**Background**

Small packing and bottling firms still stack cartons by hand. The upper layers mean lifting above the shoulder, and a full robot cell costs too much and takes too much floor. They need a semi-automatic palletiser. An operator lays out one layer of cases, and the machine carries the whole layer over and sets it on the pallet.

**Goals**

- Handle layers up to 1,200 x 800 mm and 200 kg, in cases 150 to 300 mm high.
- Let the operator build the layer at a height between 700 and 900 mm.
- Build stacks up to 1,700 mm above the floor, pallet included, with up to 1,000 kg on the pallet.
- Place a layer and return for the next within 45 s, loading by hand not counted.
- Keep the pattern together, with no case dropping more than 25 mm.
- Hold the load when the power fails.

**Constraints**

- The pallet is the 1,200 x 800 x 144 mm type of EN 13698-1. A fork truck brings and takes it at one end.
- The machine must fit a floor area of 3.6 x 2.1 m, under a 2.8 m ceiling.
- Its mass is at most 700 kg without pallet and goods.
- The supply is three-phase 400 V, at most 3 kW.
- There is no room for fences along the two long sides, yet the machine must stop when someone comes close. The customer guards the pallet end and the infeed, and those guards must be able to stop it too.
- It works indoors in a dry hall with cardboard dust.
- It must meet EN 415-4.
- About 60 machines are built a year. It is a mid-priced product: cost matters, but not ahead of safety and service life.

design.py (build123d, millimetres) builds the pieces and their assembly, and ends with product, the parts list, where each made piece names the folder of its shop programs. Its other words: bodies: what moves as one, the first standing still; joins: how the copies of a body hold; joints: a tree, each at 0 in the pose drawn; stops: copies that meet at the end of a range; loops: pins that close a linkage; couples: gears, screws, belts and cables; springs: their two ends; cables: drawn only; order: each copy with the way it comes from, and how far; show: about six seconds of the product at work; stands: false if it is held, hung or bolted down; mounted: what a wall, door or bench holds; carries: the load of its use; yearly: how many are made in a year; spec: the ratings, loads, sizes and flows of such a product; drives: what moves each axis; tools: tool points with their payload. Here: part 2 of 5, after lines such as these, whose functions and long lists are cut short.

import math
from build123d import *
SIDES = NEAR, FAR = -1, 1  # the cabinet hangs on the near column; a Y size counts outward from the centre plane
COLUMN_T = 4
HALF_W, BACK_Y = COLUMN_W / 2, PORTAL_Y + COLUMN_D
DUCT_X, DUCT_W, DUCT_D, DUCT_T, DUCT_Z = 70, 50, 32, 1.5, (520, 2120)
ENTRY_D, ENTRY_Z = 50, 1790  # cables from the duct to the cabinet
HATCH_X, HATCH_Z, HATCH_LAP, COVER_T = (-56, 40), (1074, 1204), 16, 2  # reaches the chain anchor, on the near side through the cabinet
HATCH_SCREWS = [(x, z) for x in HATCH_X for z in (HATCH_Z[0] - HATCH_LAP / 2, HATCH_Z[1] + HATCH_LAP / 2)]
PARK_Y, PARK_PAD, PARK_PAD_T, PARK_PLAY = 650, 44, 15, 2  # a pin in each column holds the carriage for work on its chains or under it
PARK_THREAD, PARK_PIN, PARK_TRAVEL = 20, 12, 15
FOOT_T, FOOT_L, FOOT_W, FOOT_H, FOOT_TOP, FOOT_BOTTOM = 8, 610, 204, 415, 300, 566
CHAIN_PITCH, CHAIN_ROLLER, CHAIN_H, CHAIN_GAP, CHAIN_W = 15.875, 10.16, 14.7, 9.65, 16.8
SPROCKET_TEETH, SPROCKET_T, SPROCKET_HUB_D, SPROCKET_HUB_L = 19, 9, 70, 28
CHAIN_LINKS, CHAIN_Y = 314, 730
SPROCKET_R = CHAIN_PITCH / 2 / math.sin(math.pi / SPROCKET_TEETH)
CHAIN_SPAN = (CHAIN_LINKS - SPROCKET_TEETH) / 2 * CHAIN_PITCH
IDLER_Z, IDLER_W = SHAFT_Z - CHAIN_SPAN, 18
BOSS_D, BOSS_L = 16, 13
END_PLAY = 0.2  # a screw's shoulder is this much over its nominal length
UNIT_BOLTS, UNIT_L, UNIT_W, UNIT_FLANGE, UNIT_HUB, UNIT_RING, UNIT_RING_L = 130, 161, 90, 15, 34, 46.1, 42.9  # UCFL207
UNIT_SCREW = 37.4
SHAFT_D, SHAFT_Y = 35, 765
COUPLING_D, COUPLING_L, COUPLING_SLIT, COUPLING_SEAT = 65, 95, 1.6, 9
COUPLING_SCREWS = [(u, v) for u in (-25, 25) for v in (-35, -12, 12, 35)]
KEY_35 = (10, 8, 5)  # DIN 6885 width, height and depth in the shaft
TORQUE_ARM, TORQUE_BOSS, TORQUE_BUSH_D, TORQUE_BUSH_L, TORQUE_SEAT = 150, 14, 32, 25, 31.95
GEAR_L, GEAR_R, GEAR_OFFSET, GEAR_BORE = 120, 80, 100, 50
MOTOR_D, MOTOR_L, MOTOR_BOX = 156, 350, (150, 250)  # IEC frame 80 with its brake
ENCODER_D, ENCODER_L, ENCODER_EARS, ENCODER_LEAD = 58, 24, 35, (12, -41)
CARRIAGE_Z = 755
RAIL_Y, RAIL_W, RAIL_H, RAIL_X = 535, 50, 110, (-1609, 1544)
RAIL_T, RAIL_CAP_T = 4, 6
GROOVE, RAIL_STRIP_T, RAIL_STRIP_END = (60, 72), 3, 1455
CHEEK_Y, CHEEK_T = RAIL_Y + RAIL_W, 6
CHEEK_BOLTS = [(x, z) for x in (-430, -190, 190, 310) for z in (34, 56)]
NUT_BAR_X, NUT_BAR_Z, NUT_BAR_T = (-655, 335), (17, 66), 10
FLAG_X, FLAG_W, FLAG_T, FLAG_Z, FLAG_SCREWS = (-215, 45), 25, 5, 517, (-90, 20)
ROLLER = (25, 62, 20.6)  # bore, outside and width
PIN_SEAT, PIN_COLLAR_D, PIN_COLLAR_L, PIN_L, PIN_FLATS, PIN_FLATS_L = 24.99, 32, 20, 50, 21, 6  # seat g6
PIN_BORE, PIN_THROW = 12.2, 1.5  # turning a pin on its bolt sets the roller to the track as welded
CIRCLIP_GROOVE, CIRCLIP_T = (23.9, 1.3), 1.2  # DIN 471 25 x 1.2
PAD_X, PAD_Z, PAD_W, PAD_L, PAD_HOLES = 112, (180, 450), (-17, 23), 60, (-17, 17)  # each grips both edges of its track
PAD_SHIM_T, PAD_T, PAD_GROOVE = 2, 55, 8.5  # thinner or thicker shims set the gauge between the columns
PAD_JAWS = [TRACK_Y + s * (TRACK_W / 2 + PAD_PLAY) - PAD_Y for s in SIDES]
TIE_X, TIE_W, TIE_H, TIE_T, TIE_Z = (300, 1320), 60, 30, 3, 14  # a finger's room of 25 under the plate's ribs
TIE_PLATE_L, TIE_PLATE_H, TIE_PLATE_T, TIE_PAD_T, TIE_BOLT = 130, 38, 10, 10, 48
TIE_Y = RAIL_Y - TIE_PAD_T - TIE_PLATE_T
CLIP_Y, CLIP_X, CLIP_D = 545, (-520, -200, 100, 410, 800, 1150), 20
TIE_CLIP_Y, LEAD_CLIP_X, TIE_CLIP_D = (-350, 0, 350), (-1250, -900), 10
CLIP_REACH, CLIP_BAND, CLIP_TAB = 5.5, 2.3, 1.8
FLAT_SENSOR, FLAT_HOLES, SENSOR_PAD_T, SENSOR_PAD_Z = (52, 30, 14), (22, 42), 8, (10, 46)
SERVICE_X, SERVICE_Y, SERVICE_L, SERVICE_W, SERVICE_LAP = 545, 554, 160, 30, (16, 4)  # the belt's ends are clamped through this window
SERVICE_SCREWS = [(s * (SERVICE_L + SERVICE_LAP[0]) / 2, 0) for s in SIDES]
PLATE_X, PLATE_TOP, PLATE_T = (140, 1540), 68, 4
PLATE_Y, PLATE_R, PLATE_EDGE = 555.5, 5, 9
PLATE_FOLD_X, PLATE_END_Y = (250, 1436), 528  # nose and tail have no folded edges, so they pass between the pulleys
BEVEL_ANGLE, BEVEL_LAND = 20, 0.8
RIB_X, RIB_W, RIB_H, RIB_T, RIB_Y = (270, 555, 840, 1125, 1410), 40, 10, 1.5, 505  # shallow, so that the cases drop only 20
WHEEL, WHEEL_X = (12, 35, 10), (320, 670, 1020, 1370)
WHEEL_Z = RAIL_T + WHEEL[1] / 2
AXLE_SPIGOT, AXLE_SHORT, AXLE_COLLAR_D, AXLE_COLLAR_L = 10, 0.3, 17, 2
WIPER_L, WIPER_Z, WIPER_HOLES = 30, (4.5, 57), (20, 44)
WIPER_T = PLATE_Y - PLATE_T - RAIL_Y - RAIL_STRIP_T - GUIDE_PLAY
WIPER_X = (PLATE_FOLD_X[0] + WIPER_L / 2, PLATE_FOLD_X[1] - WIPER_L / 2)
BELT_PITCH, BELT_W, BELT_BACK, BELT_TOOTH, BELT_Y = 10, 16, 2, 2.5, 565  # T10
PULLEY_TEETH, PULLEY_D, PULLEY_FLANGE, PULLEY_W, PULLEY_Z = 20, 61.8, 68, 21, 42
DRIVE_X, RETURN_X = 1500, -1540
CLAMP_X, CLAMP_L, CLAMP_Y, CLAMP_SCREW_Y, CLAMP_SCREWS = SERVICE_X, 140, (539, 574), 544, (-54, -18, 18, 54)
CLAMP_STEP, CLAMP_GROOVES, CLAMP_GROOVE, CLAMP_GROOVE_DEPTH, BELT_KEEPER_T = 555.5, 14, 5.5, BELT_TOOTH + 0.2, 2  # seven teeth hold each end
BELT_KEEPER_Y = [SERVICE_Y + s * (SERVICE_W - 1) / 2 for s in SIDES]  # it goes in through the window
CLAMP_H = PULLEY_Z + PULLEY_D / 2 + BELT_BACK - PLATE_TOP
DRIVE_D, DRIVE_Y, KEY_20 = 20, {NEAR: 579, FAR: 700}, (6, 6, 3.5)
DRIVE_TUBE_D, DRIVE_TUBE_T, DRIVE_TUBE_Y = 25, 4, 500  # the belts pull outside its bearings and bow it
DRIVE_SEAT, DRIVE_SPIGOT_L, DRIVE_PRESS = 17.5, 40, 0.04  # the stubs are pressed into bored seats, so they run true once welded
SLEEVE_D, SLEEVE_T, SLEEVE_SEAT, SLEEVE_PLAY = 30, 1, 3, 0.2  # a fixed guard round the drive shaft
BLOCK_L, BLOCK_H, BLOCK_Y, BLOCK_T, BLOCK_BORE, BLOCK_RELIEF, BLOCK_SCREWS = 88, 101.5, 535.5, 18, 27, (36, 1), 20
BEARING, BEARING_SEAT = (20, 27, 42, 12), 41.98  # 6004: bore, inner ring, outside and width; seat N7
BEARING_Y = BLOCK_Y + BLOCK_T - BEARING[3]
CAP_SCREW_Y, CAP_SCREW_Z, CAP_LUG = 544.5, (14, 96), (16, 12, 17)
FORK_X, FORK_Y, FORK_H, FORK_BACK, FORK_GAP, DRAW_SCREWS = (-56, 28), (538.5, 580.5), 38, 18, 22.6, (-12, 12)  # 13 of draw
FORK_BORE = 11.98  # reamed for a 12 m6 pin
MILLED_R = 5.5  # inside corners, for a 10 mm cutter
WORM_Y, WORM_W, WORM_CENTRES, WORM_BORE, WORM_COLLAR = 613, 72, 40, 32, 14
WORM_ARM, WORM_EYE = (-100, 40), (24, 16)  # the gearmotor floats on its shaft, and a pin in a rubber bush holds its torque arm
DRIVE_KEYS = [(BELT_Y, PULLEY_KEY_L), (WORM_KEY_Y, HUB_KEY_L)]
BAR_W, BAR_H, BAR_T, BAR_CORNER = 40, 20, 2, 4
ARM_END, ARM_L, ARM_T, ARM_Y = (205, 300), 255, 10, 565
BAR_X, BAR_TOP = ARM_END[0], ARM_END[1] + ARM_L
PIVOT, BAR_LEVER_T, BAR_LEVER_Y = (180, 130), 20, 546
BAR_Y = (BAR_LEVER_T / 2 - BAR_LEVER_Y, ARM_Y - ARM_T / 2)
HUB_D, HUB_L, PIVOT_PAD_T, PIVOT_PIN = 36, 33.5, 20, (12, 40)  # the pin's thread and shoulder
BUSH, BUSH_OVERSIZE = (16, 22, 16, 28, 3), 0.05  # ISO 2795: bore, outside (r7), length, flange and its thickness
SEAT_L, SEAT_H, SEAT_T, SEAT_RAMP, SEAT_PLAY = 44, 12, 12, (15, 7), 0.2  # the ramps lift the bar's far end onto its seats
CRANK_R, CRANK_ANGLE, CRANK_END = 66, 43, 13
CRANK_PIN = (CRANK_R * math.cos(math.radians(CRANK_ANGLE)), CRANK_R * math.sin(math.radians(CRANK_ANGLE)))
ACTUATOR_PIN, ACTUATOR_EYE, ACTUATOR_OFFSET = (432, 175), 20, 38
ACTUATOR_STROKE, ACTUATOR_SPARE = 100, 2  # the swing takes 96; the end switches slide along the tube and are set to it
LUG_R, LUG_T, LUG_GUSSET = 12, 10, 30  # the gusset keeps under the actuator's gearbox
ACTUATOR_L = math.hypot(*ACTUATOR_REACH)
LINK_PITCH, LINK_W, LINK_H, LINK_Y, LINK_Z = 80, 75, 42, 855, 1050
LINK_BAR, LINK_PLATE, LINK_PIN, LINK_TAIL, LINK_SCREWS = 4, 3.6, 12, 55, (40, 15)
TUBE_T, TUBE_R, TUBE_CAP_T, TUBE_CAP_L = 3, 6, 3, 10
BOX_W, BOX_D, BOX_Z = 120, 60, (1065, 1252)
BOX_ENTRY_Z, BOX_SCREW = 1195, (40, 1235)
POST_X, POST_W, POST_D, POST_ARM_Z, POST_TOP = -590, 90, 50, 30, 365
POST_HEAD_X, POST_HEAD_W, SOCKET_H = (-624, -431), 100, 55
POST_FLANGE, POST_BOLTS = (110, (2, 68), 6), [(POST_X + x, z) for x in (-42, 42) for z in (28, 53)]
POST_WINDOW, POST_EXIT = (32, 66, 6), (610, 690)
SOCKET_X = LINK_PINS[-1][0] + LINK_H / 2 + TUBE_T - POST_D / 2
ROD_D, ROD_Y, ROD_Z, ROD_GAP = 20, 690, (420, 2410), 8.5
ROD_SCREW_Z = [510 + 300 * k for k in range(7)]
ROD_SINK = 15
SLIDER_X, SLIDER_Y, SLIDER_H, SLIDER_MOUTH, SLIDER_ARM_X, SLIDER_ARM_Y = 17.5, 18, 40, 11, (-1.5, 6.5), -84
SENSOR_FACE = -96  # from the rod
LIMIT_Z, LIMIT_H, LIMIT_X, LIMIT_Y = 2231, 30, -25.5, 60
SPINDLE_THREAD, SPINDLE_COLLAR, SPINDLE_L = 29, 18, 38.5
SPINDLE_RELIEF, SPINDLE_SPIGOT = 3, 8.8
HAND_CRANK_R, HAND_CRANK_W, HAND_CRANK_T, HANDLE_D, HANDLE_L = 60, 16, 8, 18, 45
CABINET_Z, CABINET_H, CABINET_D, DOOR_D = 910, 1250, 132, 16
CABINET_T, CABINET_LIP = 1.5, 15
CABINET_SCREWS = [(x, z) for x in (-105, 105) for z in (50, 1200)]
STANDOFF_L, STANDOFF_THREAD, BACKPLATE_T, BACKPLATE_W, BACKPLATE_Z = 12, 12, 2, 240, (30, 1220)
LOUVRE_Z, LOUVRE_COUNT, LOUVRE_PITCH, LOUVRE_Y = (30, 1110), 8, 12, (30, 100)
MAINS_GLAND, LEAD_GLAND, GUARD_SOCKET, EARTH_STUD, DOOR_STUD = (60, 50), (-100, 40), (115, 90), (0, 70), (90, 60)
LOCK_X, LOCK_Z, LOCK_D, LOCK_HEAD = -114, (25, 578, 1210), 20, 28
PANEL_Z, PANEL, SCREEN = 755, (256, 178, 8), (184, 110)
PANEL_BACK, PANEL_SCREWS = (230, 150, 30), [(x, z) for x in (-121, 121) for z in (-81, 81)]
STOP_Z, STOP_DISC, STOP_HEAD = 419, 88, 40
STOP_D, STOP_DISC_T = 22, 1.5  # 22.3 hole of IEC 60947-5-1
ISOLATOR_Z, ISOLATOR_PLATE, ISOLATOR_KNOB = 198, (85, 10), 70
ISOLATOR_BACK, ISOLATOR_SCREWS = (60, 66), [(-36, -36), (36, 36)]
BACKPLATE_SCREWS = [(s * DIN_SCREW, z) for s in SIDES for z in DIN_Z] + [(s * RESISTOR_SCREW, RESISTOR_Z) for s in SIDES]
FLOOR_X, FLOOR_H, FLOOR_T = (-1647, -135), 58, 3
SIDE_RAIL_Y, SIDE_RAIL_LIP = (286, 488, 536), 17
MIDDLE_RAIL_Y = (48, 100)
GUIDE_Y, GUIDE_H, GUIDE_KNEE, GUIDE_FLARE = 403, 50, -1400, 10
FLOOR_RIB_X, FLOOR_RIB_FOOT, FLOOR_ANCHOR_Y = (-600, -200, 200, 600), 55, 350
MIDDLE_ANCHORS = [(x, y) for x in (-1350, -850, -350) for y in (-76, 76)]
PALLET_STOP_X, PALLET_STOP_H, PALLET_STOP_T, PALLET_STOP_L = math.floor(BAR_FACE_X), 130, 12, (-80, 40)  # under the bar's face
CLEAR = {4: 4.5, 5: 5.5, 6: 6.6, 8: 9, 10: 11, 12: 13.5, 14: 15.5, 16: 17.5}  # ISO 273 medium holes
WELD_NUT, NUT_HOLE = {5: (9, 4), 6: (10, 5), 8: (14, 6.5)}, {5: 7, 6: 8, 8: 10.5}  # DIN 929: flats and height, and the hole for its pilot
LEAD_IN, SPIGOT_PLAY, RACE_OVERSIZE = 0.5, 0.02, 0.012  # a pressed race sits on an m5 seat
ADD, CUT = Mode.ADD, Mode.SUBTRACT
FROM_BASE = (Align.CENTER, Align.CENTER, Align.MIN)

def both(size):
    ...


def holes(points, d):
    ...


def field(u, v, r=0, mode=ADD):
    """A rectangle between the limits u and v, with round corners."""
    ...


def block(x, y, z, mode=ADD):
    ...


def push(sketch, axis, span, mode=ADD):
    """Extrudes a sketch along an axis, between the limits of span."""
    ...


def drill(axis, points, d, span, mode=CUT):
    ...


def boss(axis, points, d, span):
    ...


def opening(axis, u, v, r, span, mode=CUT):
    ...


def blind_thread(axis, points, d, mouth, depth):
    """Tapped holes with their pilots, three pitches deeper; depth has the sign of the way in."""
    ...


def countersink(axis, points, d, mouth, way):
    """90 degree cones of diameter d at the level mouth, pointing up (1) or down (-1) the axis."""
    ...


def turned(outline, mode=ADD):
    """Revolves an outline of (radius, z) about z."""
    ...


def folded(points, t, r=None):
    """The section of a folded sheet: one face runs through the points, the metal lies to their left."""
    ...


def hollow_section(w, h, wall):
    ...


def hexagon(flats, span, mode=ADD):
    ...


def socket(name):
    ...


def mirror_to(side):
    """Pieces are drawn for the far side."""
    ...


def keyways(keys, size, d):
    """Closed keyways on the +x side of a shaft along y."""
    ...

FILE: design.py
def make_roller_pin():
    """An eccentric sleeve, turned by its hexagon and locked by the bolt through it."""
    collar, seat, groove = PIN_COLLAR_D / 2, PIN_SEAT / 2, CIRCLIP_GROOVE[0] / 2
    clip, end = PIN_COLLAR_L + ROLLER[2], PIN_L - PIN_FLATS_L
    with BuildPart() as part:
        turned([(0, 0), (collar, 0), (collar, PIN_COLLAR_L), (seat, PIN_COLLAR_L), (seat, clip), (groove, clip), (groove, clip + CIRCLIP_GROOVE[1]),
                (seat, clip + CIRCLIP_GROOVE[1]), (seat, end - LEAD_IN), (seat - 0.3, end), (0, end)])
        hexagon(PIN_FLATS, (end, PIN_L))
        drill("Z", [(PIN_THROW, 0)], PIN_BORE, (0, PIN_L))
    return part.part


def make_side_pad():
    with BuildPart() as part:
        block(PAD_W, both(PAD_L / 2), (0, PAD_T))
        block((PAD_W[1] - PAD_GROOVE, PAD_W[1]), both(PAD_L / 2), PAD_JAWS, CUT)
        drill("Z", [(0, y) for y in PAD_HOLES], CLEAR[8], (0, PAD_T))
    return part.part


def make_pad_shim():
    """It slides in under the pad once the bolts are slack."""
    with BuildPart() as part:
        with BuildSketch():
            field(PAD_W, both(PAD_L / 2), 2)
            with Locations(*[(PAD_W[1], y) for y in PAD_HOLES]):
                SlotCenterToCenter(2 * PAD_W[1], CLEAR[8], mode=CUT)
        extrude(amount=PAD_SHIM_T)
    return part.part


def make_flag():
    with BuildPart() as part:
        with BuildSketch(Plane.XZ):
            field(FLAG_X, both(FLAG_W / 2), 2)
            holes([(x, 0) for x in FLAG_SCREWS], CLEAR[4])
        extrude(amount=FLAG_T / 2, both=True)
    return part.part


# ---------------------------------------------------------------- rails and ties

def clip_screw(d):
    return d / 2 + CLIP_REACH


def rail(side):
    web, floor, roof = (RAIL_W - RAIL_T, RAIL_W), (0, RAIL_T), (RAIL_H - RAIL_T, RAIL_H)
    with BuildPart() as part:
        push(folded([(0, 0), (RAIL_W, 0), (RAIL_W, RAIL_H), (0, RAIL_H)], RAIL_T), "X", RAIL_X)
        drill("Y", CHEEK_BOLTS, CLEAR[8], web)
        drill("Z", [(DRIVE_X + x, CAP_SCREW_Y - RAIL_Y) for x in both(BLOCK_SCREWS)], CLEAR[6], floor)
        opening("Z", [SERVICE_X + x for x in both(SERVICE_L / 2)], [SERVICE_Y - RAIL_Y + y for y in both(SERVICE_W / 2)], 4, roof)
        drill("Z", [(SERVICE_X + x, SERVICE_Y - RAIL_Y + y) for x, y in SERVICE_SCREWS], 4, roof)
        if side == NEAR:
            drill("Y", POST_BOLTS, CLEAR[8], web)
            drill("Z", [(x, CLIP_Y + clip_screw(CLIP_D) - RAIL_Y) for x in CLIP_X], 4, floor)
            drill("Z", [(x, CLIP_Y + clip_screw(TIE_CLIP_D) - RAIL_Y) for x in LEAD_CLIP_X], 4, floor)
        else:
            opening("Y", (DRIVE_X - 12, RAIL_X[1] + 20), (PULLEY_Z - 12, PULLEY_Z + 12), 11.9, web)  # the drive shaft slides in
        mirror_to(side)
    return part.part


def make_near_rail():
    return rail(NEAR)


def make_far_rail():
    return rail(FAR)


def make_rail_cover():
    with BuildPart() as part:
        with BuildSketch():
            RectangleRounded(SERVICE_L + 2 * SERVICE_LAP[0], SERVICE_W + 2 * SERVICE_LAP[1], 4)
            holes(SERVICE_SCREWS, CLEAR[4])
        extrude(amount=COVER_T)
    return part.part


def make_lower_strip():
    with BuildPart() as part:
        block((RAIL_X[0], RAIL_STRIP_END), both(RAIL_STRIP_T / 2), (RAIL_T, GROOVE[0]))
        drill("Y", [(x + u, TIE_Z) for x in TIE_X for u in both(TIE_BOLT)], CLEAR[10], both(RAIL_STRIP_T))
    return part.part


def make_sensor_pad():
    with BuildPart() as part:
        block(both(FLAT_SENSOR[1] / 2), both(SENSOR_PAD_T / 2), SENSOR_PAD_Z)
        drill("Y", [(0, GROOVE[0] - z) for z in FLAT_HOLES], 4, both(SENSOR_PAD_T))
    return part.part


def make_upper_strip():
    with BuildPart() as part:
        block((RAIL_X[0], RAIL_STRIP_END), both(RAIL_STRIP_T / 2), (0, RAIL_H - RAIL_T - GROOVE[1]))
    return part.part


def make_nut_bar():
    with BuildPart() as part:
        block(NUT_BAR_X, both(NUT_BAR_T / 2), NUT_BAR_Z)
        drill("Y", CHEEK_BOLTS + POST_BOLTS, 8, both(NUT_BAR_T))
    return part.part


def make_cap_lug():
    length, width, height = CAP_LUG
    with BuildPart() as part:
        block((0, length), both(width / 2), (0, height))
        drill("X", [(0, CAP_SCREW_Z[0] - RAIL_T)], 6, (0, length))
    return part.part


def rail_cap(draw_screws):
    with BuildPart() as part:
        with BuildSketch(Plane.YZ) as outline:
            field((0, RAIL_W), both(RAIL_H / 2))
            fillet(outline.vertices().group_by(Axis.X)[-1], 2 * RAIL_T)
            holes([(CAP_SCREW_Y - RAIL_Y, z - RAIL_H / 2) for z in CAP_SCREW_Z], CLEAR[6])
            for z in draw_screws:
                holes([(BELT_Y - RAIL_Y, PULLEY_Z + z - RAIL_H / 2)], CLEAR[8])
            if draw_screws:
                holes([(BELT_Y - RAIL_Y, PULLEY_Z - RAIL_H / 2)], 8)  # a jack screw locks the fork once the belt is taut
        extrude(amount=RAIL_CAP_T / 2, both=True)
    return part.part


def make_drive_cap():
    return rail_cap([])


def make_return_cap():
    return rail_cap(DRAW_SCREWS)


def tie_end(t, d):
    with BuildPart() as part:
        with BuildSketch(Plane.XZ):
            RectangleRounded(TIE_PLATE_L, TIE_PLATE_H, 3)
            holes([(x, 0) for x in both(TIE_BOLT)], d)
        extrude(amount=t / 2, both=True)
    return part.part


def make_tie_pad():
    return tie_end(TIE_PAD_T, 10)


def make_tie_plate():
    return tie_end(TIE_PLATE_T, CLEAR[10])


def make_tie():
    with BuildPart() as part:
        push(hollow_section(TIE_W, TIE_H, TIE_T), "Y", both(TIE_Y))
        drill("Z", [(clip_screw(TIE_CLIP_D), y) for y in TIE_CLIP_Y], 4, (-TIE_H / 2, 0))
    return part.part


# ---------------------------------------------------------------- plate and its drive

def make_stripper_plate():
    length, drop = PLATE_X[1] - PLATE_X[0], PLATE_EDGE - PLATE_TOP
    run = (PLATE_T - BEVEL_LAND) / math.tan(math.radians(BEVEL_ANGLE))
    with BuildPart() as part:
        push(folded([(PLATE_Y, drop), (PLATE_Y, 0), (-PLATE_Y, 0), (-PLATE_Y, drop)], PLATE_T, PLATE_R), "X", [x - PLATE_X[0] for x in PLATE_FOLD_X])
        opening("Z", (0, length), both(PLATE_END_Y), 6, (-PLATE_T, 0), ADD)
        drill("Y", [(x - PLATE_X[0], WHEEL_Z - PLATE_TOP) for x in WHEEL_X], AXLE_SPIGOT, both(PLATE_Y))
        drill("Y", [(x - PLATE_X[0], z - PLATE_TOP) for x in WIPER_X for z in WIPER_HOLES], CLEAR[5], both(PLATE_Y))
        drill("Z", [(CLAMP_X + x - PLATE_X[0], y) for x in CLAMP_SCREWS for y in both(CLAMP_SCREW_Y)], 4, (-PLATE_T, 0))
        with BuildSketch() as bevel:  # the cases leave over this edge
            Polygon((0, BEVEL_LAND - PLATE_T), (run, 0), (0, 0), align=None)
        push(bevel.sketch, "Y", both(PLATE_Y), CUT)
    return part.part


def make_plate_rib():
    with BuildPart() as part:
        push(hollow_section(RIB_W, RIB_H, RIB_T), "Y", both(RIB_Y))
    return part.part


def make_wheel_axle():
    """The wheel is pressed on, and the rail's lower strip keeps it from walking off."""
    spigot, collar, seat = (AXLE_SPIGOT - SPIGOT_PLAY) / 2, AXLE_COLLAR_D / 2, (WHEEL[0] + RACE_OVERSIZE) / 2
    start, end = AXLE_SHORT - PLATE_T, AXLE_COLLAR_L + WHEEL[2]
    with BuildPart() as part:
        turned([(3, start), (spigot - LEAD_IN, start), (spigot, start + LEAD_IN), (spigot, 0), (collar, 0), (collar, AXLE_COLLAR_L),
                (seat, AXLE_COLLAR_L), (seat, end - LEAD_IN), (seat - LEAD_IN, end), (3, end)])
    return part.part


def make_wiper():
    """Clears the track ahead of the wheels, guides the plate sideways and meets the bumpers."""
    with BuildPart() as part:
        with BuildSketch(Plane.XZ):
            field(both(WIPER_L / 2), WIPER_Z, 2)
            holes([(0, z) for z in WIPER_HOLES], 5)
        extrude(amount=WIPER_T / 2, both=True)
    return part.part


def clamp_slots():
    """The clamp slides by a whole tooth, so that the plate is set square whatever the phase of the two belts."""
    with BuildSketch() as slots:
        with Locations(*[(x, 0) for x in CLAMP_SCREWS]):
            SlotCenterToCenter(BELT_PITCH, CLEAR[4])
    return slots.sketch


def make_belt_clamp():
    y = [v - CLAMP_SCREW_Y for v in CLAMP_Y]
    step, land = CLAMP_STEP - CLAMP_SCREW_Y, CLAMP_H - BELT_BACK
    with BuildPart() as part:
        block(both(CLAMP_L / 2), y, (0, CLAMP_H))
        block(both(CLAMP_L / 2), (step, y[1]), (land, CLAMP_H), CUT)
        with BuildSketch() as grooves:  # the belt's teeth lie in these
            with Locations((0, y[1])):
                with GridLocations(BELT_PITCH, 0, CLAMP_GROOVES, 1):
                    SlotOverall(2 * (y[1] - step) + CLAMP_GROOVE, CLAMP_GROOVE, rotation=90)
        push(grooves.sketch, "Z", (land - CLAMP_GROOVE_DEPTH, CLAMP_H), CUT)
        push(clamp_slots(), "Z", (0, CLAMP_H), CUT)
    return part.part


def make_belt_keeper():
    with BuildPart() as part:
        with BuildSketch():
            field(both(CLAMP_L / 2), [v - CLAMP_SCREW_Y for v in BELT_KEEPER_Y], 2)
            add(clamp_slots(), mode=CUT)
        extrude(amount=BELT_KEEPER_T)
    return part.part


def make_shaft_guard():
    span = both(BLOCK_Y + SLEEVE_SEAT - SLEEVE_PLAY)
    with BuildPart() as part:
        boss("Y", [(0, 0)], SLEEVE_D, span)
        drill("Y", [(0, 0)], SLEEVE_D - 2 * SLEEVE_T, span)
    return part.part


def make_drive_tube():
    with BuildPart() as part:
        boss("Y", [(0, 0)], DRIVE_TUBE_D, both(DRIVE_TUBE_Y))
        drill("Y", [(0, 0)], DRIVE_TUBE_D - 2 * DRIVE_TUBE_T, both(DRIVE_TUBE_Y))
        for s in SIDES:
            drill("Y", [(0, 0)], DRIVE_SEAT, (s * (DRIVE_TUBE_Y - DRIVE_SPIGOT_L - 2), s * DRIVE_TUBE_Y))
    return part.part


def drive_shaft(end, keys):
    with BuildPart() as part:
        boss("Y", [(0, 0)], DRIVE_SEAT + DRIVE_PRESS, (DRIVE_TUBE_Y - DRIVE_SPIGOT_L, DRIVE_TUBE_Y))
        boss("Y", [(0, 0)], DRIVE_TUBE_D, (DRIVE_TUBE_Y, BEARING_Y))
        boss("Y", [(0, 0)], DRIVE_D + RACE_OVERSIZE, (BEARING_Y, BEARING_Y + BEARING[3]))
        boss("Y", [(0, 0)], DRIVE_D - SPIGOT_PLAY, (BEARING_Y + BEARING[3], end))
        rims = part.edges().filter_by(GeomType.CIRCLE).sort_by(Axis.Y)
        chamfer([rims[0], rims[-1]], 1)
        keyways(keys, KEY_20, DRIVE_D)
    return part.part


def make_near_drive_shaft():
    return drive_shaft(DRIVE_Y[NEAR], DRIVE_KEYS[:1])


def make_far_drive_shaft():
    return drive_shaft(DRIVE_Y[FAR], DRIVE_KEYS)


def make_bearing_block():
    """Either end takes the cap's screws or the bumper, so one block serves both rails."""
    bottom, middle = RAIL_T - PULLEY_Z, CAP_SCREW_Y - BLOCK_Y
    with BuildPart() as part:
        block(both(BLOCK_L / 2), (0, BLOCK_T), (bottom, bottom + BLOCK_H))
        drill("Y", [(0, 0)], BEARING_SEAT, (BLOCK_T - BEARING[3], BLOCK_T))
        drill("Y", [(0, 0)], BLOCK_RELIEF[0], (BLOCK_T - BEARING[3] - BLOCK_RELIEF[1], BLOCK_T))
        drill("Y", [(0, 0)], BLOCK_BORE, (0, BLOCK_T))
        drill("Y", [(0, 0)], SLEEVE_D + SLEEVE_PLAY, (0, SLEEVE_SEAT))
        with Locations(Plane((0, BLOCK_T, 0), z_dir=(0, -1, 0))):
            Cone(BEARING_SEAT / 2 + LEAD_IN, BEARING_SEAT / 2, LEAD_IN, align=FROM_BASE, mode=CUT)
        for s in SIDES:
            blind_thread("X", [(middle, z - PULLEY_Z) for z in CAP_SCREW_Z], 6, s * BLOCK_L / 2, -s * 12)
        blind_thread("Z", [(x, middle) for x in both(BLOCK_SCREWS)], 6, bottom, 15)
    return part.part


def make_return_fork():
    y = [v - BELT_Y for v in FORK_Y]
    with BuildPart() as part:
        with BuildSketch():
            field(FORK_X, y)
            field((FORK_X[0] + FORK_BACK, 2 * FORK_X[1]), both(FORK_GAP / 2), MILLED_R, CUT)
        extrude(amount=FORK_H / 2, both=True)
        drill("Y", [(0, 0)], FORK_BORE, y)
        countersink("Y", [(0, 0)], FORK_BORE + 2 * LEAD_IN, y[0], 1)
        drill("X", [(0, z) for z in DRAW_SCREWS], 8, (FORK_X[0], FORK_X[0] + FORK_BACK))
        blind_thread("X", [(CAP_SCREW_Y + 0.5 - BELT_Y, 0)], 6, FORK_X[1], -12)
    return part.part


# ---------------------------------------------------------------- hold-back bar

def make_bar():
    with BuildPart() as part:
        push(hollow_section(BAR_W, BAR_H, BAR_T), "Y", BAR_Y)
        drill("Z", [(0, 0)], 4, (-BAR_H / 2, 0))  # vent
    return part.part


def make_bar_arm():
    """Its origin lies on its roller's axis."""
    with BuildPart() as part:
        with BuildSketch(Plane.XZ) as outline:
            field(both(BAR_W / 2), (0, ARM_L))
            fillet(outline.vertices().group_by(Axis.Y)[-1], BAR_CORNER)
            Circle(BAR_W / 2)
            holes([(0, 0)], AXLE_SPIGOT)
        extrude(amount=ARM_T / 2, both=True)
        countersink("Y", [(0, 0)], AXLE_SPIGOT + 2 * LEAD_IN, ARM_T / 2, -1)
    return part.part


def make_bar_crank_arm():
    """Its origin lies on the pivot, and its lower end is cut to the hub."""
    x, top, root = BAR_X - PIVOT[0], BAR_TOP - PIVOT[1], HUB_D / 2 - 3
    with BuildPart() as part:
        with BuildSketch(Plane.XZ) as outline:
            Polygon((-root, 0), (root, 0), (CRANK_PIN[0], CRANK_PIN[1] - CRANK_END / 2), (CRANK_PIN[0], CRANK_PIN[1] + CRANK_END / 2), (x + BAR_W / 2, 2 * CRANK_R),
                    (x + BAR_W / 2, top), (x - BAR_W / 2, top), (x - BAR_W / 2, top - BAR_H), align=None)
            fillet(outline.vertices().group_by(Axis.Y)[-1], BAR_CORNER)
            with Locations(CRANK_PIN):
                Circle(CRANK_END)
            holes([(0, 0)], HUB_D)
            holes([CRANK_PIN], 6)
        extrude(amount=BAR_LEVER_T / 2, both=True)
    return part.part


def make_bar_hub():
    bore, end = BUSH[1] / 2, HUB_L / 2
    with BuildPart() as part:
        turned([(bore + LEAD_IN, -end), (HUB_D / 2, -end), (HUB_D / 2, end), (bore + LEAD_IN, end), (bore, end - LEAD_IN), (bore, LEAD_IN - end)])
    return part.part


def make_pivot_pad():
    with BuildPart() as part:
        Cylinder(HUB_D / 2, PIVOT_PAD_T, align=FROM_BASE)
        chamfer(part.edges().group_by(Axis.Z)[-1], 1)
        drill("Z", [(0, 0)], PIVOT_PIN[0], (0, PIVOT_PAD_T))
    return part.part


def make_bar_seat():
    """Its origin lies on the face that the roller bears on."""
    (run, rise), end = SEAT_RAMP, SEAT_L / 2
    with BuildPart() as part:
        with BuildSketch(Plane.XZ):
            Polygon((-end, -SEAT_H), (end, -SEAT_H), (end, -rise), (end - run, 0), (run - end, 0), (-end, -rise), align=None)
        extrude(amount=SEAT_T / 2, both=True)
    return part.part


def make_actuator_lug():
    x, z = ACTUATOR_PIN
    with BuildPart() as part:
        with BuildSketch(Plane.XZ):
            Polygon((x - LUG_R - LUG_GUSSET, RAIL_H), (x + LUG_R, RAIL_H), (x + LUG_R, z), (x - LUG_R, z), (x - LUG_R, RAIL_H + LUG_GUSSET), align=None)
            with Locations(ACTUATOR_PIN):
                Circle(LUG_R)
            holes([ACTUATOR_PIN], 6)
        extrude(amount=LUG_T / 2, both=True)
    return part.part


# ---------------------------------------------------------------- cable chain post and box

def make_post_flange():
    with BuildPart() as part:
        with BuildSketch(Plane.XZ):
            field(both(POST_FLANGE[0] / 2), POST_FLANGE[1], 4)
            holes([(x - POST_X, z) for x, z in POST_BOLTS], CLEAR[8])
        extrude(amount=POST_FLANGE[2] / 2, both=True)
    return part.part


def make_post_arm():
    """Its origin lies under the post."""
    w, length, r = POST_WINDOW
    with BuildPart() as part:
        push(hollow_section(POST_D, POST_D, TUBE_T), "Y", (-POST_W / 2, LINK_Y - CHEEK_Y - POST_FLANGE[2]))
        opening("Z", both(w / 2), both(length / 2), r, (0, POST_D))
        opening("Z", both(w / 2), [LINK_Y - y for y in POST_EXIT], r, (-POST_D, 0))
    return part.part


def make_post():
    with BuildPart() as part:
        push(hollow_section(POST_D, POST_W, TUBE_T), "Z", (0, POST_TOP - POST_ARM_Z - POST_D / 2))
    return part.part


def make_post_head():
    """Its origin lies over the post."""
    w, length, r = POST_WINDOW
    with BuildPart() as part:
        push(hollow_section(POST_HEAD_W, POST_D, TUBE_T), "X", [x - POST_X for x in POST_HEAD_X])
        for x in 0, SOCKET_X - POST_X:
            opening("Z", (x - w / 2, x + w / 2), both(length / 2), r, (-POST_D, 0))
    return part.part


def make_post_socket():
    with BuildPart() as part:
        push(hollow_section(POST_D, POST_W, TUBE_T), "Z", (-SOCKET_H, 0))
        drill("X", [(y, LINK_Z + LINK_SCREWS[0] - CARRIAGE_Z - POST_TOP) for y in both(LINK_SCREWS[1])], CLEAR[5], (0, POST_D))
    return part.part


def make_chain_box():
    wall = (0, BOX_D)
    with BuildPart() as part:
        push(hollow_section(BOX_D, BOX_W, TUBE_T), "Z", (0, BOX_Z[1] - BOX_Z[0]))
        drill("X", [(0, BOX_ENTRY_Z - BOX_Z[0])], ENTRY_D, wall)
        drill("X", [(y, LINK_Z + LINK_SCREWS[0] - BOX_Z[0]) for y in both(LINK_SCREWS[1])], CLEAR[5], wall)
        drill("X", [(y, BOX_SCREW[1] - BOX_Z[0]) for y in both(BOX_SCREW[0])], NUT_HOLE[5], wall)
    return part.part


# ---------------------------------------------------------------- rods, clamps and crank

def make_rod():
    screws = [(0, z - ROD_Z[0]) for z in ROD_SCREW_Z]
    with BuildPart() as part:
        Cylinder(ROD_D / 2, ROD_Z[1] - ROD_Z[0], align=FROM_BASE)
        drill("X", screws, CLEAR[5], both(ROD_D))
        countersink("X", screws, ROD_SINK, -ROD_D / 2, 1)  # the heads lie below the clamps' way
    return part.part


def slider_outline(front, tail):
    """A clamp round the rod, open towards the rod's spacers, with an arm for a sensor."""
    with BuildSketch() as outline:
        field((front, SLIDER_X), (-SLIDER_Y, tail), 3)
        field(SLIDER_ARM_X, (SLIDER_ARM_Y, 0), 2)
        fillet(outline.vertices().filter_by(lambda v: abs(v.Y + SLIDER_Y) < 0.01 and min(abs(v.X - x) for x in SLIDER_ARM_X) < 0.01), MILLED_R)
        holes([(0, 0)], ROD_D + 0.1)
        field((0, 2 * SLIDER_X), both(SLIDER_MOUTH / 2), mode=CUT)
    return outline.sketch


def make_sensor_clamp():
    with BuildPart() as part:
        push(slider_outline(-SLIDER_X, SLIDER_Y), "Z", both(SLIDER_H / 2))
        drill("X", [(SENSOR_FACE + y, 0) for y in FLAT_HOLES], 4, SLIDER_ARM_X)
        drill("Y", [(0, 0)], 6, (0, SLIDER_Y))
    return part.part


def make_limit_clamp():
    with BuildPart() as part:
        push(slider_outline(LIMIT_X, LIMIT_Y), "Z", both(LIMIT_H / 2))
        drill("X", [(SENSOR_FACE + y, 0) for y in FLAT_HOLES], 4, SLIDER_ARM_X)
        drill("X", [(0, 0)], 10, (LIMIT_X, 0))
    return part.part

def make_crank_spindle():
    """M10 from its tip, which bears on the rod."""
    relief, end, spigot = SPINDLE_THREAD - SPINDLE_RELIEF, SPINDLE_L + HAND_CRANK_T, SPINDLE_SPIGOT / 2
    with BuildPart() as part:
        turned([(0, 0), (4, 0), (5, 1), (5, relief), (4, relief), (4, SPINDLE_THREAD), (SPINDLE_COLLAR / 2, SPINDLE_THREAD),
                (SPINDLE_COLLAR / 2, SPINDLE_L), (spigot, SPINDLE_L), (spigot, end - LEAD_IN), (spigot - LEAD_IN, end), (0, end)])
    return part.part


def make_crank():
    with BuildPart() as part:
        with BuildSketch():
            SlotCenterToCenter(2 * HAND_CRANK_R, HAND_CRANK_W)
            Circle(12)
            holes([(0, 0)], SPINDLE_SPIGOT + 0.2)
            holes([(HAND_CRANK_R, 0)], 6)
        extrude(amount=HAND_CRANK_T)
    return part.part


# ---------------------------------------------------------------- cabinet

def box_screws():
    """(y, z) of the screws that hold the chain box and the chain's fixed end."""
    return [(-LINK_Y + y, z) for pitch, z in ((LINK_SCREWS[1], LINK_Z + LINK_SCREWS[0]), BOX_SCREW) for y in both(pitch)]


def make_cabinet():
    lip, back, left = HALF_W - CABINET_LIP, (-CABINET_T, 0), (-HALF_W, CABINET_T - HALF_W)
    with BuildPart() as part:
        push(folded([(lip, -CABINET_D), (HALF_W, -CABINET_D), (HALF_W, 0), (-HALF_W, 0), (-HALF_W, -CABINET_D), (-lip, -CABINET_D)], CABINET_T), "Z", (0, CABINET_H))
        drill("Y", CABINET_SCREWS, CLEAR[8], back)
        drill("Y", [(DUCT_X, ENTRY_Z - CABINET_Z)], ENTRY_D, back)
        opening("Y", HATCH_X, [z - CABINET_Z for z in HATCH_Z], 4, back)
        drill("Y", [(x, z - CABINET_Z) for x, z in HATCH_SCREWS], CLEAR[4], back)
        drill("X", [(BACK_Y - LINK_Y, BOX_ENTRY_Z - CABINET_Z)], ENTRY_D, left)
        drill("X", [(BACK_Y + y, z - CABINET_Z) for y, z in box_screws()], CLEAR[5], left)
        with BuildSketch() as louvres:  # air comes in below and leaves above
            with Locations(*[(-sum(LOUVRE_Y) / 2, z + k * LOUVRE_PITCH) for z in LOUVRE_Z for k in range(LOUVRE_COUNT)]):
                SlotOverall(LOUVRE_Y[1] - LOUVRE_Y[0], 4)
        push(louvres.sketch, "X", (HALF_W - CABINET_T, HALF_W), CUT)
    return part.part


def cabinet_end(glands):
    with BuildPart() as part:
        with BuildSketch():
            field(both(HALF_W - CABINET_T), (CABINET_T - CABINET_D, -CABINET_T), CABINET_T)
            field(both(HALF_W - CABINET_LIP), (-CABINET_D, -CABINET_D / 2))
            for (x, y), d in glands:
                holes([(x, -y)], d + 0.3)
        extrude(amount=CABINET_T)
    return part.part


def make_cabinet_top():
    return cabinet_end([])


def make_cabinet_bottom():
    return cabinet_end([(MAINS_GLAND, 20), (LEAD_GLAND, 12), (GUARD_SOCKET, 16)])


def make_door():
    corner, face = 2 * CABINET_T + 0.5, (0, CABINET_T)
    with BuildPart() as part:
        push(folded([(-HALF_W, DOOR_D), (-HALF_W, 0), (HALF_W, 0), (HALF_W, DOOR_D)], CABINET_T), "Z", (corner, CABINET_H - corner))
        push(folded([(DOOR_D, CABINET_H), (0, CABINET_H), (0, 0), (DOOR_D, 0)], CABINET_T), "X", both(HALF_W - corner))
        drill("Y", [(LOCK_X, z) for z in LOCK_Z], LOCK_D + 0.3, face)
        drill("Y", [(0, STOP_Z)], STOP_D + 0.3, face)
        for (w, h), z, screws in (PANEL_BACK[:2], PANEL_Z, PANEL_SCREWS), (ISOLATOR_BACK[:1] * 2, ISOLATOR_Z, ISOLATOR_SCREWS):
            opening("Y", both(w / 2 + 0.5), (z - h / 2 - 0.5, z + h / 2 + 0.5), 1.5, face)
            drill("Y", [(u, z + v) for u, v in screws], CLEAR[4], face)
    return part.part


def make_backplate():
    room = HATCH_LAP + 2  # the hatch cover comes out through its window
    with BuildPart() as part:
        with BuildSketch(Plane.XZ):
            field(both(BACKPLATE_W / 2), BACKPLATE_Z, 5)
            holes(CABINET_SCREWS, CLEAR[8])
            holes([(DUCT_X, ENTRY_Z - CABINET_Z)], ENTRY_D)
            holes(BACKPLATE_SCREWS, CLEAR[4])
            field((HATCH_X[0] - room, HATCH_X[1] + room), (HATCH_Z[0] - CABINET_Z - room, HATCH_Z[1] - CABINET_Z + room), 8, CUT)
        extrude(amount=BACKPLATE_T / 2, both=True)
    return part.part


# ---------------------------------------------------------------- floor rails

def make_side_rail():
    inner, outer, edge = [y - FLOOR_ANCHOR_Y for y in SIDE_RAIL_Y]
    with BuildPart() as part:
        push(folded([(edge, FLOOR_T), (outer, FLOOR_T), (outer, FLOOR_H), (inner, FLOOR_H), (inner, SIDE_RAIL_LIP)], FLOOR_T), "X", both((FLOOR_X[1] - FLOOR_X[0]) / 2))
        drill("Z", [(x, 0) for x in FLOOR_RIB_X], 34, (FLOOR_H - FLOOR_T, FLOOR_H))  # reach the anchors
    return part.part


def make_rail_foot():
    y = [SIDE_RAIL_Y[0] - FLOOR_ANCHOR_Y + 2 * FLOOR_T, SIDE_RAIL_Y[1] - FLOOR_ANCHOR_Y - 2 * FLOOR_T]
    with BuildPart() as part:
        push(folded([(-30, FLOOR_H - FLOOR_T), (-30, 0), (FLOOR_RIB_FOOT - 30, 0)], FLOOR_T), "Y", y)
        drill("Z", [(0, 0)], 14.5, (0, FLOOR_T))
    return part.part


def make_pallet_guide():
    """Its origin lies at the knee, where it flares out to lead the pallet in."""
    run = GUIDE_KNEE - FLOOR_X[0]
    with BuildPart() as part:
        push(folded([(-run, run * math.tan(math.radians(GUIDE_FLARE))), (0, 0), (FLOOR_X[1] - GUIDE_KNEE, 0)], FLOOR_T), "Z", both(GUIDE_H / 2))
    return part.part


def make_middle_rail():
    top, edge = MIDDLE_RAIL_Y
    with BuildPart() as part:
        push(folded([(edge, FLOOR_T), (top, FLOOR_T), (top, FLOOR_H), (-top, FLOOR_H), (-top, FLOOR_T), (-edge, FLOOR_T)], FLOOR_T), "X", (FLOOR_X[0] - FLOOR_X[1], 0))
        drill("Z", [(x - FLOOR_X[1], y) for x, y in MIDDLE_ANCHORS], 14.5, (0, FLOOR_T))
    return part.part


def make_pallet_stop():
    """It is welded along the middle rail's side, and its nose meets the pallet's middle block."""
    low, high = 3 * FLOOR_T, FLOOR_H - 2 * FLOOR_T
    with BuildPart() as part:
        with BuildSketch(Plane.XZ) as outline:
            field(PALLET_STOP_L, (low, high))
            field((0, PALLET_STOP_L[1]), (low, PALLET_STOP_H))
            fillet(outline.vertices(), 5)
        extrude(amount=PALLET_STOP_T / 2, both=True)
    return part.part


# ---------------------------------------------------------------- standard parts

HEADS = {  # diameter, height and key of each head
    "ISO4762": {4: (7, 4, 3), 5: (8.5, 5, 4), 6: (10, 6, 5), 8: (13, 8, 6), 12: (18, 12, 10), 14: (21, 14, 12), 16: (24, 16, 14)},
    "ISO7380": {4: (7.6, 2.2, 2.5), 5: (9.5, 2.75, 3), 6: (10.5, 3.3, 4), 8: (14, 4.4, 5)},
    "ISO10642": {5: (11.2, 3.1, 3)},
    "DIN7984": {12: (18, 7, 8)},
    "DIN6921": {6: (14.2, 6.6, 10), 8: (18, 8.1, 13), 10: (22.3, 9.2, 15), 12: (26.6, 11.5, 16)},
    "ISO7379": {6: (13, 5.5, 4), 8: (16, 7, 5), 10: (18, 8, 6), 12: (24, 11, 8)}}
SHOULDER_D, SHOULDER_THREAD = {6: 8, 8: 10, 10: 12, 12: 16}, {6: 11, 8: 13, 10: 16, 12: 18}


def shank(d, length):
    turned([(0, 0), (d / 2, 0), (d / 2, 0.6 - length), (d / 2 - 0.6, -length), (0, -length)])


def make_screw(standard, d, length):
    with BuildPart() as part:
        shank(d, length)
        if standard == "ISO4026":
            hexagon(d / 2, (-0.39 * length, 0), CUT)
            return part.part
        head, height, key = HEADS[standard][d]
        if standard == "DIN6921":
            turned([(0, 0), (head / 2, 0), (head / 2, 0.15 * d), (key / 2, 0.3 * d), (0, 0.3 * d)])
            hexagon(key, (0, height))
        elif standard == "ISO10642":
            turned([(0, 0), (head / 2, 0), (d / 2, -height), (0, -height)])
            hexagon(key, (-0.7 * height, 0), CUT)
        else:
            Cylinder(head / 2, height, align=FROM_BASE)
            fillet(part.edges().group_by(Axis.Z)[-1], 0.8 * height if standard == "ISO7380" else 0.1 * height)
            hexagon(key, (0.45 * height, height), CUT)
    return part.part


def make_floor_anchor():
    with BuildPart() as part:
        add(make_screw("DIN6921", 12, FOOT_T))
        boss("Z", [(0, 0)], 12, (-FOOT_T, 0))
    return part.part


def make_shoulder_screw(d, length):
    head, height, key = HEADS["ISO7379"][d]
    top = length + END_PLAY
    with BuildPart() as part:
        shank(d, SHOULDER_THREAD[d])
        boss("Z", [(0, 0)], SHOULDER_D[d], (0, top))
        boss("Z", [(0, 0)], head, (top, top + height))
        hexagon(key, (top + 0.4 * height, top + height), CUT)
    return part.part


def make_nut(d, flats, height):
    with BuildPart() as part:
        turned([(d / 2, 0), (flats / 2, 0), (0.58 * flats, 0.15 * height), (0.58 * flats, 0.85 * height), (flats / 2, height), (d / 2, height)])
        hexagon(flats, (0, height), Mode.INTERSECT)
    return part.part


def make_weld_nut(d):
    flats, height = WELD_NUT[d]
    with BuildPart() as part:
        hexagon(flats, (0, height))
        boss("Z", [(0, 0)], NUT_HOLE[d] - 0.05, (-0.8, 0))
        drill("Z", [(0, 0)], d, both(height))
    return part.part


def make_ring(bore, outside, height):
    """A washer, a spacer or a bearing's ring."""
    with BuildPart() as part:
        Cylinder(outside / 2, height, align=FROM_BASE)
        drill("Z", [(0, 0)], bore, (0, height))
    return part.part


def make_dowel(d, length):
    with BuildPart() as part:
        Cylinder(d / 2, length, align=FROM_BASE)
        chamfer(part.edges().filter_by(GeomType.CIRCLE), d / 10)
    return part.part


def make_key(size, length):
    with BuildPart() as part:
        with BuildSketch():
            SlotOverall(length, size[0])
        extrude(amount=size[1])
    return part.part


def make_circlip():
    inner = CIRCLIP_GROOVE[0] / 2
    with BuildPart() as part:
        with BuildSketch():
            with Locations((0, 0.6)):
                Circle(inner + 2.4)
            field(both(6.1), (-inner - 4, -inner / 2), 1)
            holes([(0, 0)], 2 * inner)
            field(both(2.1), (-2 * inner, 0), mode=CUT)
            holes([(x, -inner - 1.8) for x in both(4.1)], 2)
        extrude(amount=CIRCLIP_T)
    return part.part


def make_tube_cap(w, h):
    """A ribbed insert, which is prised out to draw cables."""
    with BuildPart() as part:
        opening("Z", both(w / 2), both(h / 2), TUBE_R, (0, TUBE_CAP_T), ADD)
        opening("Z", both(w / 2 - TUBE_T), both(h / 2 - TUBE_T), TUBE_R - TUBE_T, (-TUBE_CAP_L, 0), ADD)
        opening("Z", both(w / 2 - TUBE_T - 2), both(h / 2 - TUBE_T - 2), 1, (-TUBE_CAP_L, 0))
    return part.part


def make_plunger():
    with BuildPart() as part:
        shank(PARK_THREAD, PARK_PAD_T + COLUMN_T)
        hexagon(24, (0, 14))
        drill("Z", [(0, 0)], PARK_PIN + 0.1, both(40))
    return part.part


def make_plunger_pin():
    """Drawn back and turned into its rest."""
    knob = 14 + PARK_TRAVEL
    with BuildPart() as part:
        boss("Z", [(0, 0)], PARK_PIN, (-PARK_PAD_T - COLUMN_T, knob))
        turned([(0, knob), (10, knob), (10, knob + 12), (16.5, knob + 17), (16.5, knob + 23), (13, knob + 26), (0, knob + 26)])
    return part.part


def make_thumb_screw():
    with BuildPart() as part:
        shank(6, 12)
        turned([(0, 0), (6, 0), (6, 9), (11.5, 10), (12, 10.5), (12, 14.5), (11.5, 15), (0, 15)])
    return part.part


def make_buffer(d, height, stud):
    with BuildPart() as part:
        Cylinder(d / 2, height, align=FROM_BASE)
        fillet(part.edges().group_by(Axis.Z)[-1], d / 8)
        shank(stud, 8)
    return part.part


def make_flanged_bush():
    bore, outside, length, flange, t = BUSH
    outside += BUSH_OVERSIZE
    with BuildPart() as part:
        turned([(bore / 2 + 0.02, t), (flange / 2, t), (flange / 2, 0), (outside / 2, 0), (outside / 2, t - length + 0.4),
                (outside / 2 - 0.4, t - length), (bore / 2 + 0.02, t - length)])
    return part.part


def make_handle():
    with BuildPart() as part:
        turned([(0, 0), (6, 0), (HANDLE_D / 2, HANDLE_L), (0, HANDLE_L)])
        fillet(part.edges().group_by(Axis.Z)[-1], 5)
        shank(6, HAND_CRANK_T)
    return part.part


# ---------------------------------------------------------------- bought drive parts

def inner_race(bore, outside, span):
    middle = sum(span) / 2
    boss("Z", [(0, 0)], outside, span)
    boss("Z", [(0, 0)], outside + 4, (middle - 2, middle + 2))
    drill("Z", [(0, 0)], bore, span)


def race_seat(outside, span):
    middle = sum(span) / 2
    drill("Z", [(0, 0)], outside + 0.1, span)
    drill("Z", [(0, 0)], outside + 4.1, (middle - 2.05, middle + 2.05))


def make_inner_race(bore, outside, width):
    with BuildPart() as part:
        inner_race(bore, outside, both(width / 2))
    return part.part


def make_roller_tyre(rim, outside, width):
    with BuildPart() as part:
        Cylinder(outside / 2, width - 0.4)
        chamfer(part.edges().filter_by(GeomType.CIRCLE), 0.8)
        race_seat(rim, both(width / 2))
    return part.part


def hub_bore(d, key, span):
    """A bore along z with its keyway at +x."""
    drill("Z", [(0, 0)], d, span)
    block((0, d / 2 + key[1] - key[2] + 0.3), both(key[0] / 2), span, CUT)


def make_coupling_shell(keyed):
    """The keyed shell lies at +x and is tapped; the screws draw the other one onto the shafts."""
    s, r = 1 if keyed else -1, COUPLING_D / 2
    with BuildPart() as part:
        Cylinder(r, COUPLING_L)
        block((s * COUPLING_SLIT / 2, s * r), both(r), both(COUPLING_L), Mode.INTERSECT)
        hub_bore(SHAFT_D, KEY_35, both(COUPLING_L))
        drill("X", COUPLING_SCREWS, 8 if keyed else CLEAR[8], both(r))
        if not keyed:
            drill("X", COUPLING_SCREWS, 14, (-r, -COUPLING_SEAT))
    return part.part


def make_unit_housing():
    ears = [(x, 0) for x in both(UNIT_BOLTS / 2)]
    with BuildPart() as part:
        with BuildSketch():
            Polygon((-71, -14), (-20, -40), (20, -40), (71, -14), (71, 14), (20, 40), (-20, 40), (-71, 14), align=None)
            Circle(UNIT_W / 2)
            with Locations(*ears):
                Circle((UNIT_L - UNIT_BOLTS) / 2)
            holes(ears, 16)
        extrude(amount=UNIT_FLANGE)
        turned([(0, UNIT_FLANGE), (43, UNIT_FLANGE), (41, UNIT_HUB), (0, UNIT_HUB)])
        race_seat(UNIT_RING, (0, UNIT_RING_L + 3))
        drill("Z", [(0, 0)], 66, (29, UNIT_HUB))
        drill("Z", [(0, 0)], 66, (0, 9))
    return part.part


def make_unit_ring():
    with BuildPart() as part:
        inner_race(SHAFT_D, UNIT_RING, (1.5, 1.5 + UNIT_RING_L))
        drill("X", [(0, UNIT_SCREW)], 6, (-UNIT_RING, 0))
    return part.part


def sprocket_teeth(phase):
    with BuildSketch() as teeth:
        Circle(SPROCKET_R + 4)
        with PolarLocations(SPROCKET_R, SPROCKET_TEETH, phase):
            Circle(CHAIN_ROLLER / 2 + 0.05, mode=CUT)
            Polygon((-2, -4.7), (6, -7.6), (6, 7.6), (-2, 4.7), align=None, mode=CUT)
    return teeth.sketch


def make_sprocket():
    with BuildPart() as part:
        push(sprocket_teeth(0), "Z", both(SPROCKET_T / 2))
        boss("Z", [(0, 0)], SPROCKET_HUB_D, (0, SPROCKET_HUB_L))
        hub_bore(SHAFT_D, KEY_35, both(SPROCKET_HUB_L))
        drill("X", [(0, SPROCKET_HUB_L - 10)], 8, (-SPROCKET_HUB_D, 0))
    return part.part


def make_idler_sprocket():
    with BuildPart() as part:
        push(sprocket_teeth(180 / SPROCKET_TEETH), "Z", both(SPROCKET_T / 2))
        Cylinder(23, 12)
        race_seat(24, both(IDLER_W / 2))
    return part.part


def chain_rollers():
    """Round the loop from the top of the lifting run, with the drive sprocket at the origin."""
    run, wrap = (CHAIN_LINKS - SPROCKET_TEETH) / 2, SPROCKET_TEETH / 2
    for k in range(CHAIN_LINKS // 2):
        if k <= run:
            x, z = SPROCKET_R, -k * CHAIN_PITCH
        else:
            angle = math.pi * (k - run) / wrap
            x, z = SPROCKET_R * math.cos(angle), -CHAIN_SPAN - SPROCKET_R * math.sin(angle)
        yield x, z
        yield -x, -CHAIN_SPAN - z


def make_lift_chain():
    with BuildPart() as part:
        with BuildSketch() as plates:
            with Locations((0, -CHAIN_SPAN / 2)):
                SlotCenterToCenter(CHAIN_SPAN, 2 * SPROCKET_R + CHAIN_H, rotation=90)
                SlotCenterToCenter(CHAIN_SPAN, 2 * SPROCKET_R - CHAIN_H, rotation=90, mode=CUT)
        boss("Y", list(chain_rollers()), CHAIN_ROLLER, both(CHAIN_GAP / 2))
        for s in SIDES:
            push(plates.sketch, "Y", (s * CHAIN_GAP / 2, s * CHAIN_W / 2))
    return part.part


def motor(axis, centre, d, span):
    """A finned motor with the brake and fan under a cowl at the far end of span."""
    cowl = span[1] + 0.4 * (span[0] - span[1])
    with BuildSketch() as fins:
        with Locations(centre):
            Circle(d / 2 - 8)
            with PolarLocations(d / 2 - 7, 20):
                Rectangle(10, 3)
    push(fins.sketch, axis, (span[0], cowl))
    boss(axis, [centre], d, (cowl, span[1]))
    boss(axis, [centre], d, (span[0], span[0] + math.copysign(14, span[1] - span[0])))


def make_lift_gearmotor():
    with BuildPart() as part:
        with BuildSketch() as case:
            with Locations((GEAR_OFFSET / 2, 0)):
                SlotCenterToCenter(GEAR_OFFSET, 2 * GEAR_R)
        push(case.sketch, "Y", (-GEAR_L, 0))
        fillet(part.edges().group_by(Axis.Y)[0] + part.edges().group_by(Axis.Y)[-1], 5)
        motor("Y", (GEAR_OFFSET, 0), MOTOR_D, (-GEAR_L, -GEAR_L - MOTOR_L))
        opening("Z", (-20, 60), [-y for y in MOTOR_BOX], 6, (35, 98), ADD)  # terminal box, turned over the shaft
        boss("Y", [(TORQUE_ARM, 0)], 28, (0, TORQUE_BOSS))
        drill("Y", [(TORQUE_ARM, 0)], 16, (TORQUE_BOSS, -12))
        drill("Y", [(0, 0)], GEAR_BORE + 0.1, (-GEAR_L, 0))
        drill("Y", [(0, 0)], GEAR_BORE + 4.1, (-GEAR_L / 2 - 2.05, -GEAR_L / 2 + 2.05))
        mirror_to(NEAR)
        socket("Lift gearmotor")
    return part.part


def make_lift_gear_output():
    with BuildPart() as part:
        inner_race(SHAFT_D, GEAR_BORE, (-GEAR_L - 3, 3))
        boss("Z", [(0, 0)], GEAR_BORE + 1, (1, 17))
        hub_bore(SHAFT_D, KEY_35, both(2 * GEAR_L))
        drill("X", [(0, 9)], 8, (-GEAR_BORE, 0))
    return part.part


def make_encoder():
    with BuildPart() as part:
        with BuildSketch():
            SlotCenterToCenter(2 * ENCODER_EARS, 12)  # spring tether
            holes([(x, 0) for x in both(ENCODER_EARS)], CLEAR[4])
        extrude(amount=1)
        boss("Z", [(0, 0)], ENCODER_D, (1, ENCODER_L))
        race_seat(22, (0, ENCODER_L))
        socket("Encoder")
    return part.part


def make_encoder_hub():
    with BuildPart() as part:
        inner_race(12, 22, (1, ENCODER_L - 1))
        boss("Z", [(0, 0)], 22, (ENCODER_L - 1, ENCODER_L + 10))
        drill("Z", [(0, 0)], 12, (0, 2 * ENCODER_L))
        drill("X", [(0, ENCODER_L + 5)], 4, (-22, 0))
    return part.part


def pulley_body():
    inside = PULLEY_W / 2 - 1.5
    with BuildSketch() as teeth:
        Circle(PULLEY_D / 2)
        with PolarLocations(PULLEY_D / 2, PULLEY_TEETH):
            Polygon((-2.6, -1.8), (1, -3.2), (1, 3.2), (-2.6, 1.8), align=None, mode=CUT)
    push(teeth.sketch, "Z", both(inside))
    for s in SIDES:
        boss("Z", [(0, 0)], PULLEY_FLANGE, (s * inside, s * PULLEY_W / 2))


def make_drive_pulley():
    with BuildPart() as part:
        pulley_body()
        boss("Z", [(0, 0)], BEARING[1], (BLOCK_Y + BLOCK_T - BELT_Y, 0))  # bears on the inner ring
        hub_bore(DRIVE_D, KEY_20, both(PULLEY_W))
        drill("X", [(0, 0)], 6, (-PULLEY_D, 0))
    return part.part


def make_return_pulley():
    with BuildPart() as part:
        pulley_body()
        race_seat(18, both(PULLEY_W / 2))
    return part.part


def make_belt():
    span = DRIVE_X - RETURN_X
    with BuildPart() as part:
        with BuildSketch(Plane.XZ):
            with Locations((-span / 2, 0)):
                SlotCenterToCenter(span, PULLEY_D + 2 * BELT_BACK)
                SlotCenterToCenter(span, PULLEY_D, mode=CUT)
        extrude(amount=BELT_W / 2, both=True)
    return part.part


def make_plate_gearmotor():
    with BuildPart() as part:
        opening("Y", both(50), (-WORM_CENTRES - 32, 50), 10, (0, WORM_W), ADD)
        motor("X", (WORM_W / 2, -WORM_CENTRES), 122, (-50, -330))
        opening("Z", (-205, -125), (1, WORM_W - 1), 6, (-126, -80), ADD)  # terminal box
        socket("Plate gearmotor")
        with BuildSketch() as arm:
            Circle(44)
            with Locations(Location((WORM_ARM[0] / 2, WORM_ARM[1] / 2), math.degrees(math.atan2(*WORM_ARM[::-1])))):
                SlotCenterToCenter(math.hypot(*WORM_ARM), WORM_EYE[0] + 6)
            Circle(WORM_BORE / 2 + 4, mode=CUT)
        push(arm.sketch, "Y", (-4, 0))
        eye = CHEEK_Y + BOSS_L + 2 - WORM_Y
        boss("Y", [WORM_ARM], WORM_EYE[0], (eye, eye + WORM_EYE[1]))
        drill("Y", [WORM_ARM], 8.1, (eye, eye + WORM_EYE[1]))
        drill("Y", [(0, 0)], WORM_BORE + 0.1, (0, WORM_W))
        drill("Y", [(0, 0)], WORM_BORE + 4.1, (WORM_W / 2 - 2.05, WORM_W / 2 + 2.05))
    return part.part


def make_plate_gear_output():
    with BuildPart() as part:
        inner_race(DRIVE_D, WORM_BORE, (-3, WORM_W + WORM_COLLAR))
        hub_bore(DRIVE_D, KEY_20, both(2 * WORM_W))
        drill("Y", [(0, WORM_W + WORM_COLLAR / 2)], 6, (-WORM_BORE, 0))
    return part.part


def actuator_eye(z):
    boss("Y", [(0, z)], 20, both(9.8))
    drill("Y", [(0, z)], 8.1, both(10))


def make_actuator():
    """Along z from its rear pin, with the motor beside the tube."""
    with BuildPart() as part:
        with BuildSketch() as gearbox:
            with Locations((0, ACTUATOR_OFFSET / 2)):
                SlotCenterToCenter(ACTUATOR_OFFSET, 44, rotation=90)
        push(gearbox.sketch, "Z", (14, 44))
        boss("Z", [(0, 0)], 33, (44, ACTUATOR_L - 18))
        boss("Z", [(0, ACTUATOR_OFFSET)], 34, (44, 102))
        block(both(10), both(9.8), (0, 14))
        actuator_eye(0)
        drill("Z", [(0, 0)], 19.7, (44 - ACTUATOR_SPARE, ACTUATOR_L))
        for z in 50, 50 + ACTUATOR_STROKE - 2 * ACTUATOR_SPARE:  # the end switches
            block((15, 22), both(4), (z, z + 22))
        socket("Actuator")
    return part.part


def make_actuator_rod():
    with BuildPart() as part:
        boss("Z", [(0, 0)], 19.6, (44, ACTUATOR_L - 5))
        actuator_eye(ACTUATOR_L)
    return part.part


def link_end(x, inner, reach):
    """One end of a cable chain's link: side plates with pins (inner) or with eyes, from x to reach."""
    middle = LINK_W / 2 - LINK_PLATE
    for s in SIDES:
        span = (s * (middle - LINK_PLATE - 0.2), s * (middle - 0.2)) if inner else (s * middle, s * LINK_W / 2)
        boss("Y", [(x, 0)], LINK_H, span)
        block((x, reach), span, both(LINK_H / 2))
        if inner:
            boss("Y", [(x, 0)], LINK_PIN, (span[1], s * (middle + 0.6)))
        else:
            drill("Y", [(x, 0)], LINK_PIN + 0.3, span)
